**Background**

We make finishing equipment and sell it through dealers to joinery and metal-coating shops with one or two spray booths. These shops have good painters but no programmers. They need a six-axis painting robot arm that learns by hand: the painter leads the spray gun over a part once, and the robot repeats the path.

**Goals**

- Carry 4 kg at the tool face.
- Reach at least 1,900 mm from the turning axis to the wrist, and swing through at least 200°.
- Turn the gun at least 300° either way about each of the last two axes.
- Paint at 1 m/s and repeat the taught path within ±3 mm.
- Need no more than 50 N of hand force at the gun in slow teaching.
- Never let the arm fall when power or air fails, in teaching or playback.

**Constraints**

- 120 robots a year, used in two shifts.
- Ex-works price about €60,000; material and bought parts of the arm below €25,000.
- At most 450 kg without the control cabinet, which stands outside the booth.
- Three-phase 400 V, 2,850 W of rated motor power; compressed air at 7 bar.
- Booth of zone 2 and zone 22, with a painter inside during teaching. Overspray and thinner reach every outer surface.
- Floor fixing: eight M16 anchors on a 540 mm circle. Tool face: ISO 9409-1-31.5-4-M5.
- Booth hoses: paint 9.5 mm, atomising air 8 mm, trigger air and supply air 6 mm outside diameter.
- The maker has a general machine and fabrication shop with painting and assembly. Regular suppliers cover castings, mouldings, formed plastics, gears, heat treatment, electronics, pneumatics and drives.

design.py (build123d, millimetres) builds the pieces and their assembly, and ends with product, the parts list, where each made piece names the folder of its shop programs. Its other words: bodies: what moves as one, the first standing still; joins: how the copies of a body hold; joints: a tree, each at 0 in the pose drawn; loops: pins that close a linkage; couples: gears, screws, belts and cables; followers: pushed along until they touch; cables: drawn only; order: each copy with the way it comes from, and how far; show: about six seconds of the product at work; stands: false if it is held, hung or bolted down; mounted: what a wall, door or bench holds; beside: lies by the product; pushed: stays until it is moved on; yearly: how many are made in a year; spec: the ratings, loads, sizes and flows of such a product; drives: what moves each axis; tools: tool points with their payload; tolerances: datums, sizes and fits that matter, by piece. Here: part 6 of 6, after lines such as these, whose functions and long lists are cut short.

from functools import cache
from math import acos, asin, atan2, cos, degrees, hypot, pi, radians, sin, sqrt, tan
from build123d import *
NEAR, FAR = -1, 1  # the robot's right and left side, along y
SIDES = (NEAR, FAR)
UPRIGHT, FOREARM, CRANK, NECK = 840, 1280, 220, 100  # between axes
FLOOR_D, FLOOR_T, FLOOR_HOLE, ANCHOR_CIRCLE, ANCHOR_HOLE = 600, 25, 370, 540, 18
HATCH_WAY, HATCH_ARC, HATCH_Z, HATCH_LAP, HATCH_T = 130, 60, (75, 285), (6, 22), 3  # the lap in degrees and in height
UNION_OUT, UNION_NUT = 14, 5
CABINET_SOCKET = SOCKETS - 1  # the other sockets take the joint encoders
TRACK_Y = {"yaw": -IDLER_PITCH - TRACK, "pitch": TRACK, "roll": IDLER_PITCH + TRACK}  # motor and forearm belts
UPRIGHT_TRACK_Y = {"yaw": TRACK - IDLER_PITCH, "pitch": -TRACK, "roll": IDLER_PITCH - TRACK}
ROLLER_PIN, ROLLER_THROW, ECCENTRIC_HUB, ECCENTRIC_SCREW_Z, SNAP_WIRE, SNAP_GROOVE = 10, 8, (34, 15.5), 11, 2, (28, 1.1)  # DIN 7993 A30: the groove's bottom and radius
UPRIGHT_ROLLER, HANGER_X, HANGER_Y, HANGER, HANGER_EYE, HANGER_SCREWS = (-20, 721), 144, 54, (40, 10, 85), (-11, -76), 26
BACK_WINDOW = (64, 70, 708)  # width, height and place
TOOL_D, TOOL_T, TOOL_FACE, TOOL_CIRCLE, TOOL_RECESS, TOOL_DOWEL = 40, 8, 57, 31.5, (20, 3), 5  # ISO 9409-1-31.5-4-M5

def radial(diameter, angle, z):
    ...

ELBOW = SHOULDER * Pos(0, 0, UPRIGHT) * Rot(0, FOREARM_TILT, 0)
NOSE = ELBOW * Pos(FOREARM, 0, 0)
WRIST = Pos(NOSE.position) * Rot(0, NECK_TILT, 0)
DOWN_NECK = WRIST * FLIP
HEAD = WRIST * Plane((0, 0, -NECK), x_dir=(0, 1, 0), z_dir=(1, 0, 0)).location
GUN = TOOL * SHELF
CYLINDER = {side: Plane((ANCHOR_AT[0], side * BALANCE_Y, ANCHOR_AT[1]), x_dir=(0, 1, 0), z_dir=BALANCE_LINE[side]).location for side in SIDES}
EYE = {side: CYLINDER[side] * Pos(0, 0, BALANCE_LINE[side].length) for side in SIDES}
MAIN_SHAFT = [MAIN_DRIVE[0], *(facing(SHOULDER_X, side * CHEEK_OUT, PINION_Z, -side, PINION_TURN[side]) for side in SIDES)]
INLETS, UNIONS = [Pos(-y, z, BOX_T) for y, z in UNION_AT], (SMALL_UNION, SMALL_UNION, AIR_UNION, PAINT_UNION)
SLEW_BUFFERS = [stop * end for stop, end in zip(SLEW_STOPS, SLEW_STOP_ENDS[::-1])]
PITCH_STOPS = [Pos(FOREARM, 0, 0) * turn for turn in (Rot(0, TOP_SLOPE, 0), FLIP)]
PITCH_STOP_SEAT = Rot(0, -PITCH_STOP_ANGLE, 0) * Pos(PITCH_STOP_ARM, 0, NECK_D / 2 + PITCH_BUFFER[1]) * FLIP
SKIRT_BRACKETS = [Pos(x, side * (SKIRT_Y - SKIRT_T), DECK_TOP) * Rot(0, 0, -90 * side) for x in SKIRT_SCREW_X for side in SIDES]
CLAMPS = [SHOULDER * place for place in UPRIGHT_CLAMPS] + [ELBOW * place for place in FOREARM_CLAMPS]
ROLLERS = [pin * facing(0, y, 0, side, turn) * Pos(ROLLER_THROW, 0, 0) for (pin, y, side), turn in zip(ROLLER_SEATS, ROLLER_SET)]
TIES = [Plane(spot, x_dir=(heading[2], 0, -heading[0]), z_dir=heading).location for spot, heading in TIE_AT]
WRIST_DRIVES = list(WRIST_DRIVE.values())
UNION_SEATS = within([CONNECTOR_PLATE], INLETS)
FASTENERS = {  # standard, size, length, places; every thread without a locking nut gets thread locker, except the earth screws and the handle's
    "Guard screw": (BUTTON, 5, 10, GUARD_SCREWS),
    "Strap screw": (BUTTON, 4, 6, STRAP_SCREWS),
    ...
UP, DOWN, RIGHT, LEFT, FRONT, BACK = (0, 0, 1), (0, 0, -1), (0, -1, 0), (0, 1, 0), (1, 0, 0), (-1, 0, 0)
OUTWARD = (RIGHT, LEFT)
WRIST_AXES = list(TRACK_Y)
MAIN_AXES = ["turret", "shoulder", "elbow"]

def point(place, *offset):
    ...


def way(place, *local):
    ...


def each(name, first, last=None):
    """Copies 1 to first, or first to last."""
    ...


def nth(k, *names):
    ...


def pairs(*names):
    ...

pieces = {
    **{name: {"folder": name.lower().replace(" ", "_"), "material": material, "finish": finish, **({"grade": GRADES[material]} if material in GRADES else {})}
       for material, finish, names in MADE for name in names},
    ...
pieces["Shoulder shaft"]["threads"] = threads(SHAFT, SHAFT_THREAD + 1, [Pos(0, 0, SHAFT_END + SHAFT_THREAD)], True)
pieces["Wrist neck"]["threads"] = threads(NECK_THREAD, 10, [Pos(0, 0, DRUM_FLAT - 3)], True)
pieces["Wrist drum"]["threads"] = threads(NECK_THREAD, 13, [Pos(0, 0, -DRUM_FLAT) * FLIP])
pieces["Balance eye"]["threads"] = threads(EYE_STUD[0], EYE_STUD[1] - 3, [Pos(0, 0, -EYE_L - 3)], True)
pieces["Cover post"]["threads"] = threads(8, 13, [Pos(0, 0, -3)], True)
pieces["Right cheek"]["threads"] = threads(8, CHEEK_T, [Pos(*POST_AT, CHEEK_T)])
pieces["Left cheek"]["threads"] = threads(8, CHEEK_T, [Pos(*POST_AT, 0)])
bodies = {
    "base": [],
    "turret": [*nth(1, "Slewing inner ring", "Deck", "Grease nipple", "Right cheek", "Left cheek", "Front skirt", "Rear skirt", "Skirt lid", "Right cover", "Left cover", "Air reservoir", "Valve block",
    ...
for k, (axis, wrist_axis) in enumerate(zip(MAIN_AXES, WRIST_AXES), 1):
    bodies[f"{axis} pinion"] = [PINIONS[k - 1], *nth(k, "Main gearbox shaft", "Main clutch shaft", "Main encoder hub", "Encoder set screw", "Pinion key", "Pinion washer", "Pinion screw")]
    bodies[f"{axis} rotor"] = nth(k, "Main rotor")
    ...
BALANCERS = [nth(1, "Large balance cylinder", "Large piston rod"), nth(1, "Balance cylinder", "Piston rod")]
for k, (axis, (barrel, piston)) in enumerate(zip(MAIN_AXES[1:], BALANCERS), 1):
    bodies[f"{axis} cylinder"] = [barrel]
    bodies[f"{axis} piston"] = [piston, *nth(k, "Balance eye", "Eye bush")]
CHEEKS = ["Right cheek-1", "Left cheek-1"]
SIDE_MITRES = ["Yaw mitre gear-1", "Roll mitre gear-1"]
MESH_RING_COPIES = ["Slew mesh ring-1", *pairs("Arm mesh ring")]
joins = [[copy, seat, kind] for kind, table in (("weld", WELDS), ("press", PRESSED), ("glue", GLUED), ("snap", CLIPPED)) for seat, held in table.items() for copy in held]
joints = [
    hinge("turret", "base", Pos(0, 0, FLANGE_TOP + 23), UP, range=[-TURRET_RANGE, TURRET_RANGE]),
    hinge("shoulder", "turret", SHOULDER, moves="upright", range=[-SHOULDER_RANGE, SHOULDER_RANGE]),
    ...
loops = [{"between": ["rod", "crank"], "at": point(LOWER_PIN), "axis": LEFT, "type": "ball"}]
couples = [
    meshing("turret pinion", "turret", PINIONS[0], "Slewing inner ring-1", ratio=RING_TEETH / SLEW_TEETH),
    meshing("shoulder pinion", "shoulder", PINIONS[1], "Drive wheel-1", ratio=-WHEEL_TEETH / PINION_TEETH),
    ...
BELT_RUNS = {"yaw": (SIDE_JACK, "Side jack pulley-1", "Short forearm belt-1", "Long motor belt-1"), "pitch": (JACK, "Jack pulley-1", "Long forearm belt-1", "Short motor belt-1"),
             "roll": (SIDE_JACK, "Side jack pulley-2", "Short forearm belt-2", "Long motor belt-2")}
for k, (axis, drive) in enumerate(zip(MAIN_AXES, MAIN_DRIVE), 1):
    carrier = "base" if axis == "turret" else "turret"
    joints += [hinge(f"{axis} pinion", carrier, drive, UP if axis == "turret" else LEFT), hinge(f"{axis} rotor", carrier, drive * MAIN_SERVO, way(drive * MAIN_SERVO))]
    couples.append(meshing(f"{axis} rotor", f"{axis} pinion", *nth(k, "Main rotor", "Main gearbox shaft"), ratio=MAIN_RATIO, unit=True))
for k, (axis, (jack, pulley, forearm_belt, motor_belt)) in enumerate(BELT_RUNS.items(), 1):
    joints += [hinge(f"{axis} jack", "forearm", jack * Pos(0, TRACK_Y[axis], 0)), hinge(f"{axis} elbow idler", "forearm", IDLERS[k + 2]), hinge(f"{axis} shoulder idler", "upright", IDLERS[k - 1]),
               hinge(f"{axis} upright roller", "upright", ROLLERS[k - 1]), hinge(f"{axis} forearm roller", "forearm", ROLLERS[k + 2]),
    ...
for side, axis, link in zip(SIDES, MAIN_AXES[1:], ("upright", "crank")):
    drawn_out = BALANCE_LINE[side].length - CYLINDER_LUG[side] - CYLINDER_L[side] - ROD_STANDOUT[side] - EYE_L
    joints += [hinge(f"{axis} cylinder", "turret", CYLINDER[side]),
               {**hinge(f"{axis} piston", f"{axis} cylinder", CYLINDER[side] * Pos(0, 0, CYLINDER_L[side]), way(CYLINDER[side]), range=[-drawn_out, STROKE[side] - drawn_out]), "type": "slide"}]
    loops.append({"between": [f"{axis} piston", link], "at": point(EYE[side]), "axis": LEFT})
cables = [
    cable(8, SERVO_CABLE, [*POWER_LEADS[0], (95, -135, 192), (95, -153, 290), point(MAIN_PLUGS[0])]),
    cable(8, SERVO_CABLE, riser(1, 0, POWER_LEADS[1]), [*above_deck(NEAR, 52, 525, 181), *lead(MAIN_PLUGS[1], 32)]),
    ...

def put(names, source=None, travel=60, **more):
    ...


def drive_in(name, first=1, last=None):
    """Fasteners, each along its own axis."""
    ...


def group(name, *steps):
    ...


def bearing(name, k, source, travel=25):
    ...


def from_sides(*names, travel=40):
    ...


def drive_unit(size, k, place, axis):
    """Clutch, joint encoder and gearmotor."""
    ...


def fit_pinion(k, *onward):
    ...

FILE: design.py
def main_drive(k):
    """The warm pinion is pressed home before the gearmotor goes on: an anvil bears on the shaft through the clutch's open back, and spares its bearings."""
    name, shaft = f"{MAIN_AXES[k - 1]} drive", MAIN_SHAFT[k - 1]
    *clutch, gearmotor = drive_unit("Main", k, shaft, k)
    clutch += [put(f"Pinion key-{k}", way(shaft, *FRONT), 10), put(MESH_RING_COPIES[k - 1], way(shaft), 90)]
    mount, screws = put(f"@{name}", way(shaft, *DOWN), 420), drive_in("Main drive screw", 4 * k - 3, 4 * k)
    if k < 3:
        return [group(name, *clutch, *fit_pinion(k), gearmotor), mount, *screws]
    # The elbow's pinion does not pass its balancer's rod; a C-frame press puts it on at the cheek, with the clutch on the anvil's pilot
    return [group(name, *clutch), mount, *fit_pinion(k, (150, 0, 0)), gearmotor, *screws]


def wrist_drive(k):
    name, place = f"{WRIST_AXES[k - 1]} clutch", WRIST_DRIVES[k - 1]
    *clutch, gearmotor = drive_unit("Wrist", k, place, 3 + k)
    return [group(name, *clutch, put(f"Motor pulley-{k}", way(place)), *drive_in("Pulley set screw", k, k)), put(f"@{name}", way(place, *FRONT), 300), gearmotor, *drive_in("Wrist drive screw", 4 * k - 3, 4 * k)]


def fit_cheek(k):
    return [group(f"cheek {k}", put(CHEEKS[k - 1]), *(put(each(name, 2 * k - 1, 2 * k), OUTWARD[2 - k]) for name in ("Arm stop", "Arm buffer")), *drive_in("Deck dowel", 2 * k + 1, 2 * k + 2)),
            put(f"@cheek {k}", UP)]


def idler_cartridge(name, n):
    """Three idlers with their bearings and spacers, shut in on their sleeve by its collar."""
    steps = [put(f"Idler sleeve-{n}")]
    for k, ring in enumerate([*each("Idler spacer", 2 * n - 1, 2 * n), f"Sleeve collar-{n}"], 3 * n - 2):
        steps += [group(f"idler {k}", put(f"Idler-{k}"), put(f"Idler flange-{2 * k - 1}", RIGHT), put(f"Idler flange-{2 * k}", LEFT), bearing("Idler bearing", k, LEFT)),
                  put(f"@idler {k}", LEFT, 80), put(ring, LEFT)]
    return group(name, *steps)


def belt_train():
    """Nine belts are looped over the free ends of the two idler cartridges, from the middle outward."""
    steps = [idler_cartridge("shoulder idlers", 1), put("@shoulder idlers"), idler_cartridge("elbow idlers", 2), put("@elbow idlers", UP)]
    for axis in ("pitch", "yaw", "roll"):
        steps += [put(f"Upright belt-{WRIST_AXES.index(axis) + 1}", OUTWARD[UPRIGHT_TRACK_Y[axis] > 0]), put(list(BELT_RUNS[axis][2:]), OUTWARD[TRACK_Y[axis] > 0])]
    return group("belt train", *steps)


def roller_unit(k):
    hub_side, clip_side = way(ROLLERS[k - 1]), way(ROLLERS[k - 1], *DOWN)
    return group(f"roller {k}", put(f"Belt roller-{k}"), bearing("Roller bearing", k, hub_side), put(f"Roller eccentric-{k}", hub_side), put(f"Roller circlip-{k}", clip_side, 10))


def upright_roller(k, aside):
    """In through the back window, and up against its belt."""
    return [roller_unit(k), put(f"@roller {k}", path=[(-3, 0, BACK_WINDOW[2] - UPRIGHT_ROLLER[1] - ROLLER_THROW), (-3, 0, 0), (-1, aside, 0), (-80, 0, 0)])]


def forearm_roller(k):
    return [roller_unit(k), put(f"@roller {k}", LEFT, 100), *drive_in("Eccentric set screw", k, k)]


def side_jack(k):
    name, outward, inward = f"side jack pulley {k}", OUTWARD[k - 1], OUTWARD[2 - k]
    return [group(name, put(f"Side jack pulley-{k}"), put(f"Belt flange-{k}", inward), put(f"Jack flange-{k}", outward), bearing("Jack bearing", k, inward), bearing("Jack bearing", k + 2, outward)),
            put(f"@{name}", outward), put(f"Side jack spacer-{k}", outward)]


def slew_stop(k):
    return [group(f"slew stop {k}", put(f"Slew stop-{k}"), put(f"Slew buffer-{k}", way(SLEW_BUFFERS[k - 1])), *drive_in("Slew buffer screw", k, k)), put(f"@slew stop {k}", UP)]


def pitch_stop(k):
    return group(f"pitch stop {k}", put(f"Pitch stop-{k}"), put(f"Pitch buffer-{k}", way(ELBOW * PITCH_STOPS[k - 1] * PITCH_STOP_SEAT)))


def side_gear(k):
    """A mitre gear with its pitch pulley and side pulley, pressed together on the bench and then screwed to the drum."""
    name, source = f"side gear {k}", OUTWARD[k - 1]
    return [group(name, put(SIDE_MITRES[k - 1]), put(f"Needle bearing-{k}", source),
                  group(f"pitch pulley {k}", put(f"Pitch pulley-{k}"), bearing("Drum bearing", k, source)), put(f"@pitch pulley {k}", source), put(f"Wrist key-{k}", way(WRIST, *FRONT), 10),
                  group(f"side pulley {k}", put(f"Side pulley-{k}"), bearing("Pulley bearing", k, source)), put(f"@side pulley {k}", source)),
            put(f"@{name}", source), *drive_in("Drum screw", 4 * k - 3, 4 * k)]


def moves(frame, *offsets):
    return [tuple((frame * Pos(offset)).position - frame.position) for offset in offsets]


def balancer(k):
    side, inward = SIDES[k - 1], OUTWARD[2 - k]
    return [group(f"balancer {k}", put(BALANCERS[k - 1]), put(f"Balance eye-{k}", way(EYE[side])), put(f"Eye bush-{k}", LEFT)),
            put(f"@balancer {k}", path=moves(CYLINDER[side], (-side * 25, 0, 0), (0, 300, 0))), put(f"Anchor spacer-{k}", BACK), put(f"Anchor pin-{k}", inward)]


UNDER_ARM, UP_NECK, DOWN_WAY, TOOL_WAY, INTO_HEAD = way(ELBOW, *DOWN), way(WRIST), way(DOWN_NECK), way(HEAD), way(HEAD, *DOWN)
order = [
    put("Floor plate-1"), put("Column-1", UP), put("Base flange-1", UP),
    group("box", put("Box hood-1"), put("Box side-1", FRONT), put("Box frame-1", BACK), put("Box back-1", LEFT)), put("@box", RIGHT), put(each("Power gland", 6) + each("Small gland", 4), RIGHT, 30),
    group("connectors", put("Connector plate-1"), put([*pairs("Bulkhead fitting"), *nth(1, "Air union", "Paint union")], BACK), put([*pairs("Bulkhead nut"), *nth(1, "Air union nut", "Paint union nut")], FRONT),
          put("Connector gasket-1", BACK), put("Connector-1", BACK), *drive_in("Connector screw"), put("Handle socket-1", BACK), put("Socket nut-1", FRONT)),
    put("Box gasket-1", BACK), put(each("Lid washer", 5, 10), BACK), put("@connectors", BACK), *drive_in("Plate screw"),
    *main_drive(1), *drive_in("Earth screw", 1, 1), *drive_in("Earth screw", 3), put("Cable tube-1", UP), put("Cable grip-1", UP),
    *slew_stop(1), *slew_stop(2), *drive_in("Slew stop screw"),
    group("slewing ring", put(nth(1, "Slewing outer ring", "Slewing inner ring")), *drive_in("Ring dowel"), *drive_in("Deck dowel", 1, 2)), put("@slewing ring", UP), *drive_in("Ring screw"),
    group("guard", put("Guard ring-1"), put("Guard strap-1", UP), *drive_in("Strap screw")), put("@guard", UP, 100), *drive_in("Guard screw"),
    group("turret frame", put("Deck-1"), put("Stop pin-1", DOWN), *drive_in("Earth screw", 2, 2), put("Grease nipple-1", UP), put(each("Skirt bracket", len(SKIRT_BRACKETS)) + pairs("Cover bracket"), UP), *drive_in("Bracket screw"),
          group("skirt", put("Skirt lid-1"), put(each("Lid lug", 4), DOWN), put("Rear skirt-1", BACK), put("Front skirt-1", FRONT), *drive_in("Front skirt screw"), put(each("Skirt grommet", 3), UP, 10)),
          put("@skirt", UP, 120), put(pairs("Skirt washer"), DOWN, 30), *drive_in("Skirt screw"), *fit_cheek(1), *fit_cheek(2), *drive_in("Cheek screw")),
    put("@turret frame", UP), *drive_in("Deck screw"),
    *wrist_drive(1), *wrist_drive(3), *wrist_drive(2),  # their screws stay loose until the motor belts and the elbow's pinion are on
    put("Air reservoir-1", FRONT, 150), *drive_in("Reservoir screw"), put("Valve block-1", RIGHT), *drive_in("Valve screw"),
    group("board case", put("Board case-1"), put([*each("Encoder socket", CABINET_SOCKET), "Supply socket-1"], FRONT), put(each("Standoff", 4), LEFT), put("Junction board-1", LEFT), *drive_in("Board screw"),
          put("Case gasket-1", LEFT), put(each("Lid washer", 4), LEFT), put("Case lid-1", LEFT), *drive_in("Lid screw")),
    group("upright", put("Upright tube-1"), put("Shoulder hub-1", RIGHT), put("Shoulder collar-1", LEFT), *from_sides("Elbow boss"),
          put("Wear strip-1", UP, 700), *drive_in("Strip screw"), group("shoulder wheel", put("Drive wheel-1"), put("Hub spacer-1", RIGHT)),
          put("@shoulder wheel", RIGHT), *drive_in("Wheel screw", 1, 6), *drive_in("Wheel dowel", 1, 2),  # lined up on a mandrel in the shaft's place, screwed down, then reamed and dowelled
          belt_train(), put("@belt train", DOWN, UPRIGHT + 110),  # drawn up the empty tube by its forearm belts
          *upright_roller(1, 5), *upright_roller(3, -5), *upright_roller(2, 0), put("Upright roller pin-1", LEFT, 80), *drive_in("Roller screw"), *drive_in("Eccentric set screw", 1, 3),
          put("Fold stop-1", LEFT, 100), *drive_in("Fold stop screw"), put("Fold buffer-1", LEFT), put("Collar bush-1", LEFT),
          *from_sides("Wall spacer"), bearing("Elbow bearing", 1, RIGHT), bearing("Elbow bearing", 2, LEFT),
          put("Access plate-1", RIGHT), *drive_in("Access screw"), put("Back cover-1", BACK), *drive_in("Back cover screw"), put(pairs("Conduit clamp"), RIGHT), *drive_in("Clamp screw", 1, 2),
          group("crank", put("Drive wheel-2"), put("Crank-1", RIGHT), *drive_in("Wheel screw", 7), *drive_in("Wheel dowel", 3),
                bearing("Crank bearing", 1, RIGHT), put("Crank spacer-1", LEFT), bearing("Crank bearing", 2, LEFT)),
          put("@crank", LEFT)),
    *balancer(1), *balancer(2), put(pairs("Nip guard"), FRONT, 220), put(["Nip guard spacer-1", "Nip guard spacer-4"], FRONT, 160), put(each("Nip guard spacer", 2, 3), FRONT, 100), *drive_in("Nip guard screw"),
    put("@upright", UP, 200),  # its motor belts drop between the clutch shafts' ends and onto their pulleys
    put("Cheek spacer-2", RIGHT), put("Cheek spacer-1", LEFT), *from_sides("Shoulder seal"), bearing("Shoulder bearing", 1, RIGHT), bearing("Shoulder bearing", 2, LEFT),
    put("Shoulder shaft-1", RIGHT, 310), put("Locknut-1", LEFT), *from_sides("Shoulder cap"), *drive_in("Shoulder cap screw"),
    put("Eye spacer-1", way(CYLINDER[NEAR], *LEFT), 150), put("Eye spacer-2", FRONT, 100), *from_sides("Balance pin", travel=70), *main_drive(3), *main_drive(2),
    put(pairs("Wheel hood"), UP, 100), *drive_in("Hood screw"), put("@board case", FRONT, 130), *drive_in("Case screw"), put([*each("Encoder plug", CABINET_SOCKET), "Supply plug-1"], FRONT),
    group("forearm", put("Forearm top-1"), *from_sides("Forearm side"),
          *(put(f"{name}-{k}", path=moves(ELBOW, (0, -side * 10, 0), (run_back, 0, 0), (0, 0, -120))) for name, run_back in (("Elbow hub", 10), ("Wrist housing", -120)) for k, side in enumerate(SIDES, 1)),
          *drive_in("Elbow hub screw"), *drive_in("Housing screw"),
          group("hung tensioner", put("Forearm roller pin-1"), *forearm_roller(4), *forearm_roller(5), *forearm_roller(6), *from_sides("Roller hanger"), *drive_in("Hanger pin screw")),
          put("@hung tensioner", UNDER_ARM, 150), *drive_in("Hanger screw"),
          put("Forearm tie-1", UNDER_ARM, 100), *from_sides("Rod pivot"), *drive_in("Pivot screw"), put(each("Conduit clamp", 3, 7), way(CLAMPS[2])), *drive_in("Clamp bolt"), put(each("Clamp nut", 5), way(CLAMPS[2], *DOWN), 10)),
    group("wrist", put("Wrist drum-1"), *drive_in("Drum dowel"), group("neck gears", put(nth(1, "Quill mitre gear", "Spindle mitre gear")), put("Mitre washer-1", UP_NECK)), put("@neck gears", RIGHT),
          group("head", put("Wrist head-1"), put("Spindle mitre gear-2", path=moves(HEAD, (0, -12, 0), (0, 0, 60))),
                group("quill", put("Quill-1"), put("Spindle bush-1", UP_NECK), bearing("Spindle bearing", 1, DOWN_WAY), put("Spindle-1", UP_NECK, 90)), put("@quill", UP_NECK),
                *drive_in("Quill screw"), put("Mitre washer-2", path=moves(HEAD, (0, -5, 0), (0, 0, 60))), *drive_in("Mitre screw", 2, 2), *drive_in("Grease plug", 1, 1),
                group("neck", put("Wrist neck-1"), bearing("Neck bearing", 1, UP_NECK), bearing("Neck bearing", 2, DOWN_WAY)), put("@neck", UP_NECK), put("Quill circlip-1", UP_NECK, 25),
                group("tool spindle", put("Head cap-1"), bearing("Tool bearing", 1, INTO_HEAD), put("Tool spacer-1", TOOL_WAY), bearing("Tool bearing", 2, TOOL_WAY), put("Flange seal-1", TOOL_WAY), put("Tool flange-1", TOOL_WAY),
                      *drive_in("Tool dowel"), put("Tool mitre gear-1", INTO_HEAD), put("Tool washer-1", INTO_HEAD), *drive_in("Tool gear screw")),
                put("@tool spindle", TOOL_WAY), *drive_in("Head cap screw")),
          put("@head", DOWN_WAY), *drive_in("Quill set screw"), *drive_in("Mitre screw", 1, 1), *drive_in("Grease plug", 2), *side_gear(1), *side_gear(2)),
    group("side jack", put("Jack pin-1"), *side_jack(1), *side_jack(2)),
    group("jack", put("Jack pulley-1"), put("Belt flange-3", LEFT), put("Jack flange-3", RIGHT), put("Jack flange-4", LEFT),
          bearing("Jack bearing", 5, RIGHT), put("Jack pin-2", LEFT, 110), bearing("Jack bearing", 6, LEFT, 60), *from_sides("Jack spacer")),
    # On a trestle, with every pin's ends still free, the jacks go into the forearm belts and the short belts round jacks and wrist
    put("@side jack", LEFT, 120), put("@jack", path=moves(NOSE, (20, 0, 0), (0, 120, 0))), put("@wrist", way(NOSE, *FRONT)), *from_sides("Jack belt", "Side belt", travel=60),
    # The forearm's nose is hooked over the wrist and its heel swung down; its rollers and tie lie outside the loops
    put("@forearm", turn={"at": point(NOSE), "axis": LEFT, "angle": 6}, path=moves(NOSE * Rot(0, 6, 0), (0, 0, 1.5), (125, 0, 0), (0, 0, 150))),
    pitch_stop(1), put("@pitch stop 1", path=moves(NOSE, (-15, 0, -4), (0, 0, -80), (-30, 0, -15), (0, 0, -90))), *drive_in("Pitch stop screw", 1, 2),
    put(pairs("Elbow shim"), UNDER_ARM, 80), put("Elbow shaft-1", RIGHT, 160), *from_sides("Elbow cap"), *drive_in("Elbow cap screw"),
    put("Wrist axle-1", LEFT, 160), *from_sides("Long axle spacer", "Wrist cap"), *drive_in("Axle screw"), *drive_in("Jack screw"),
    group("rod", put("Push rod-1"), put(pairs("Rod boss"), UP), put("Rod socket-1", DOWN),
          group("rod eye", put(nth(1, "Rod end", "Rod end ball")), put("Jam nut-1", UP)), put("@rod eye", DOWN)),
    put("@rod", path=[(60, 0, 0), (0, 0, -120)]), *from_sides("Short axle spacer", travel=60), bearing("Rod bearing", 1, RIGHT, 40), bearing("Rod bearing", 2, LEFT, 40),
    *from_sides("Rod pin"), put("Crank pin-1", RIGHT), put("Crank nut-1", LEFT),
    group("forearm lid", put("Forearm bottom-1"), put(pairs("Forearm rail"), way(ELBOW)), pitch_stop(2), put("@pitch stop 2", way(ELBOW)), *drive_in("Pitch stop screw", 3)),
    put("@forearm lid", path=moves(ELBOW, (-8, 0, -13), (-22, 0, -13), (0, 0, -182), (450, 0, 0))), *drive_in("Rail screw"),
    group("gun bracket", put("Gun bracket-1"), put("Gun pilot-1", INTO_HEAD)), put("@gun bracket", TOOL_WAY), *drive_in("Tool screw"),
    put("Spray gun-1", way(GUN)), put("Handle peg-1", way(GUN, *DOWN)), *drive_in("Gun screw"),
    *from_sides("Cover post"), put("Right cover-1", RIGHT, 300), put("Left cover-1", LEFT, 300),
    *(put(f"Cover washer-{k}", way(place), 10) for k, place in enumerate(FASTENERS["Cover screw"][3], 1)), *drive_in("Cover screw"), put("Hatch cover-1", way(radial(0, HATCH_WAY, 0))), *drive_in("Hatch screw"),
    put("Teaching handle-1", UP), put(pairs("Handle button"), UP), put(nth(1, "Handle screw", "Enabling switch"), LEFT), put("Handle gland-1", FRONT), put("Handle plug-1", BACK),
    put(each("Cable tie", len(TIES)), in_place="tied"),
]

product = {
    "name": "Six-axis hand-taught spray painting robot",
    "yearly": 120,
    "pieces": pieces,
    "bodies": bodies,
    "joins": joins,
    "tolerances": {"together": [["Drive wheel", "Shoulder hub"], ["Drive wheel", "Crank"]]},  # once a wheel is screwed down, its dowel holes guide drill and reamer into the hub or crank
    "joints": joints,
    "loops": loops,
    "couples": couples,
    "followers": [{"joint": "roll gear", "between": [SIDE_MITRES[1], "Spindle mitre gear-1"], "pushed": True}],  # a mitre pair that turns by the sum of axes 5 and 6, in which the roll gear is the driver
    # The wrist is a differential: the pitch train carries axes 4 and 5 and twice axis 6, 30 Nm with all three at their ratings, and the yaw train 15 Nm.
    # Each train gives 0.64 Nm x 54 x 0.88 = 30 Nm, which is 6.7 Nm in its clutch and 350 N in a belt.
    # Each main train gives 2.39 Nm x 180 x 0.92 = 395 Nm, so the shoulder holds arm and payload even without its balancer.
    "drives": [  # the controller's limits at the joints; the wrist is held to what its belts and mitre gears bear
        {"joint": "turret", "by": nth(1, "Main servo", "Main rotor"), "rated": 330, "peak": 400, "speed": 120, "brake": True},
        {"joint": "shoulder", "by": nth(2, "Main servo", "Main rotor"), "rated": 390, "peak": 500, "speed": 120, "brake": True},
        {"joint": "elbow", "by": nth(3, "Main servo", "Main rotor"), "rated": 330, "peak": 400, "speed": 120, "brake": True, "with": "shoulder"},
        {"joint": "pitch", "by": nth(2, "Wrist servo", "Wrist rotor"), "rated": 11, "peak": 13, "speed": 540, "brake": True, "with": "elbow"},
        {"joint": "yaw", "by": nth(1, "Wrist servo", "Wrist rotor"), "rated": 11, "peak": 13, "speed": 540, "brake": True, "with": "pitch"},
        {"joint": "roll", "by": nth(3, "Wrist servo", "Wrist rotor"), "rated": 4, "peak": 6, "speed": 540, "brake": True, "with": "yaw"},
    ],
    "tools": [{"on": "Tool flange-1", "at": point(HEAD, 0, 0, TOOL_FACE), "payload_kg": 4}],
    # Supply; all current comes from the cabinet, which has the mains fuses, through the base's connector and, for the handle alone, a feed-through of its own:
    #   400 V drive outputs: 2 A rated and 6 A peak to each main servo, 0.7 and 2 A to each wrist servo. Cables 1 to 6 are hybrid, with power, earth and feedback, for axes 1, 2, 3, 5, 4 and 6.
    #   24 V brake outputs, 0.5 A to each main servo and 0.3 A to each wrist servo, in cables 1 to 6.
    #   24 V, 0.2 A and the RS-485 bus to the junction board in cable 7. The board, which has no contact and lies in a tight case, makes 5 V, 0.3 A for the joint encoders (8 to 13; 33 to 39 in the case).
    #   Two safety outputs of 24 V, 0.1 A, each switched in both poles, to the two coils of the clutches' double valve in cable 14, which also brings back both spools' switches.
    #   Each coil lies in series with one balancer's pressure switch. Either spool alone vents the clutches, and the safety controller refuses a start if one has stuck.
    #   The cabinet's two-channel stop circuit removes torque, sets all six brakes, drops both coils and shuts off the paint.
    #   The booth's airflow switch lies in that circuit too: nothing is sprayed without the extraction that keeps the booth in zones 2 and 22.
    #   The clutches open only at standstill, in teaching, with the enabling switch held. Before playback each motor nudges its axis, and the joint encoder proves that the clutch is in.
    #   In teaching the joint encoders count the turns of axes 5 and 6; at the end of either range the controller drops both coils, and the clutches stop the wrist on its braked motors.
    #   Ex ia barriers in the cabinet, 8 V and 8 mA, feed the handle's trigger, record button and two-channel enabling switch (31; 40 to 45 in the handle).
    #   Their light blue cable plugs onto the feed-through under the box, and shares no plug, box or gland with any other circuit.
    #   Air at 7 bar: inlet through a check valve to the reservoir (15), to the valve block (16), to the six clutches (19 to 24), which engage without air.
    #   The regulators feed and relieve the balancers through 10 mm tubes (17, 18); if one comes off, the cylinder's hose-burst valve shuts and the clutches engage.
    #   Protective earth: connector to base flange (32), across the slewing ring in the coil (25), and from the deck to the gun (30).
    #   The conduit (26) carries paint, atomising and trigger air (27 to 29); the booth's hoses push into the collets at the other ends of their unions.
    #   From the conduit to the gun, an antistatic spiral wrap (46) keeps these hoses and the earth lead in one bundle, and guards them where they wind onto the wrist.
    "cables": cables,
    "order": order,
    "show": [
        {"move": {"turret": -35, "shoulder": 12, "elbow": -28, "pitch": -18, "yaw": 35}, "seconds": 1.2},
        {"move": {"turret": 35, "yaw": -35}, "seconds": 1.4},
        {"move": {"shoulder": 20, "elbow": -12, "pitch": -42, "roll": 90}, "seconds": 0.7},
        {"move": {"turret": -35, "yaw": 35}, "seconds": 1.4},
        {"move": {"turret": 0, "shoulder": -5, "elbow": 28, "pitch": -57, "yaw": 0, "roll": 0}, "seconds": 1},
        {"move": {"shoulder": 0, "elbow": 0, "pitch": 0}, "seconds": 0.8},
    ],
    "stands": False,
    "mounted": ["Floor plate-1"],
    "beside": ["Teaching handle-1"],
    "spec": {"grams": 380000, "volts": 400, "watts": 2850, "mates": [["Tool flange-1", f"PCD {TOOL_CIRCLE}"], ["Floor plate-1", f"PCD {ANCHOR_CIRCLE}"]],
             "flows": [{"of": medium, "bar": 7, "in": point(union, 0, 0, 1 - length), "out": point(union, 0, 0, UNION_OUT - 1), "bore": hose - 2.5}
                       for medium, union, (hose, _, _, length) in zip(("air", "air", "air", "paint"), UNION_SEATS, UNIONS)]},
}
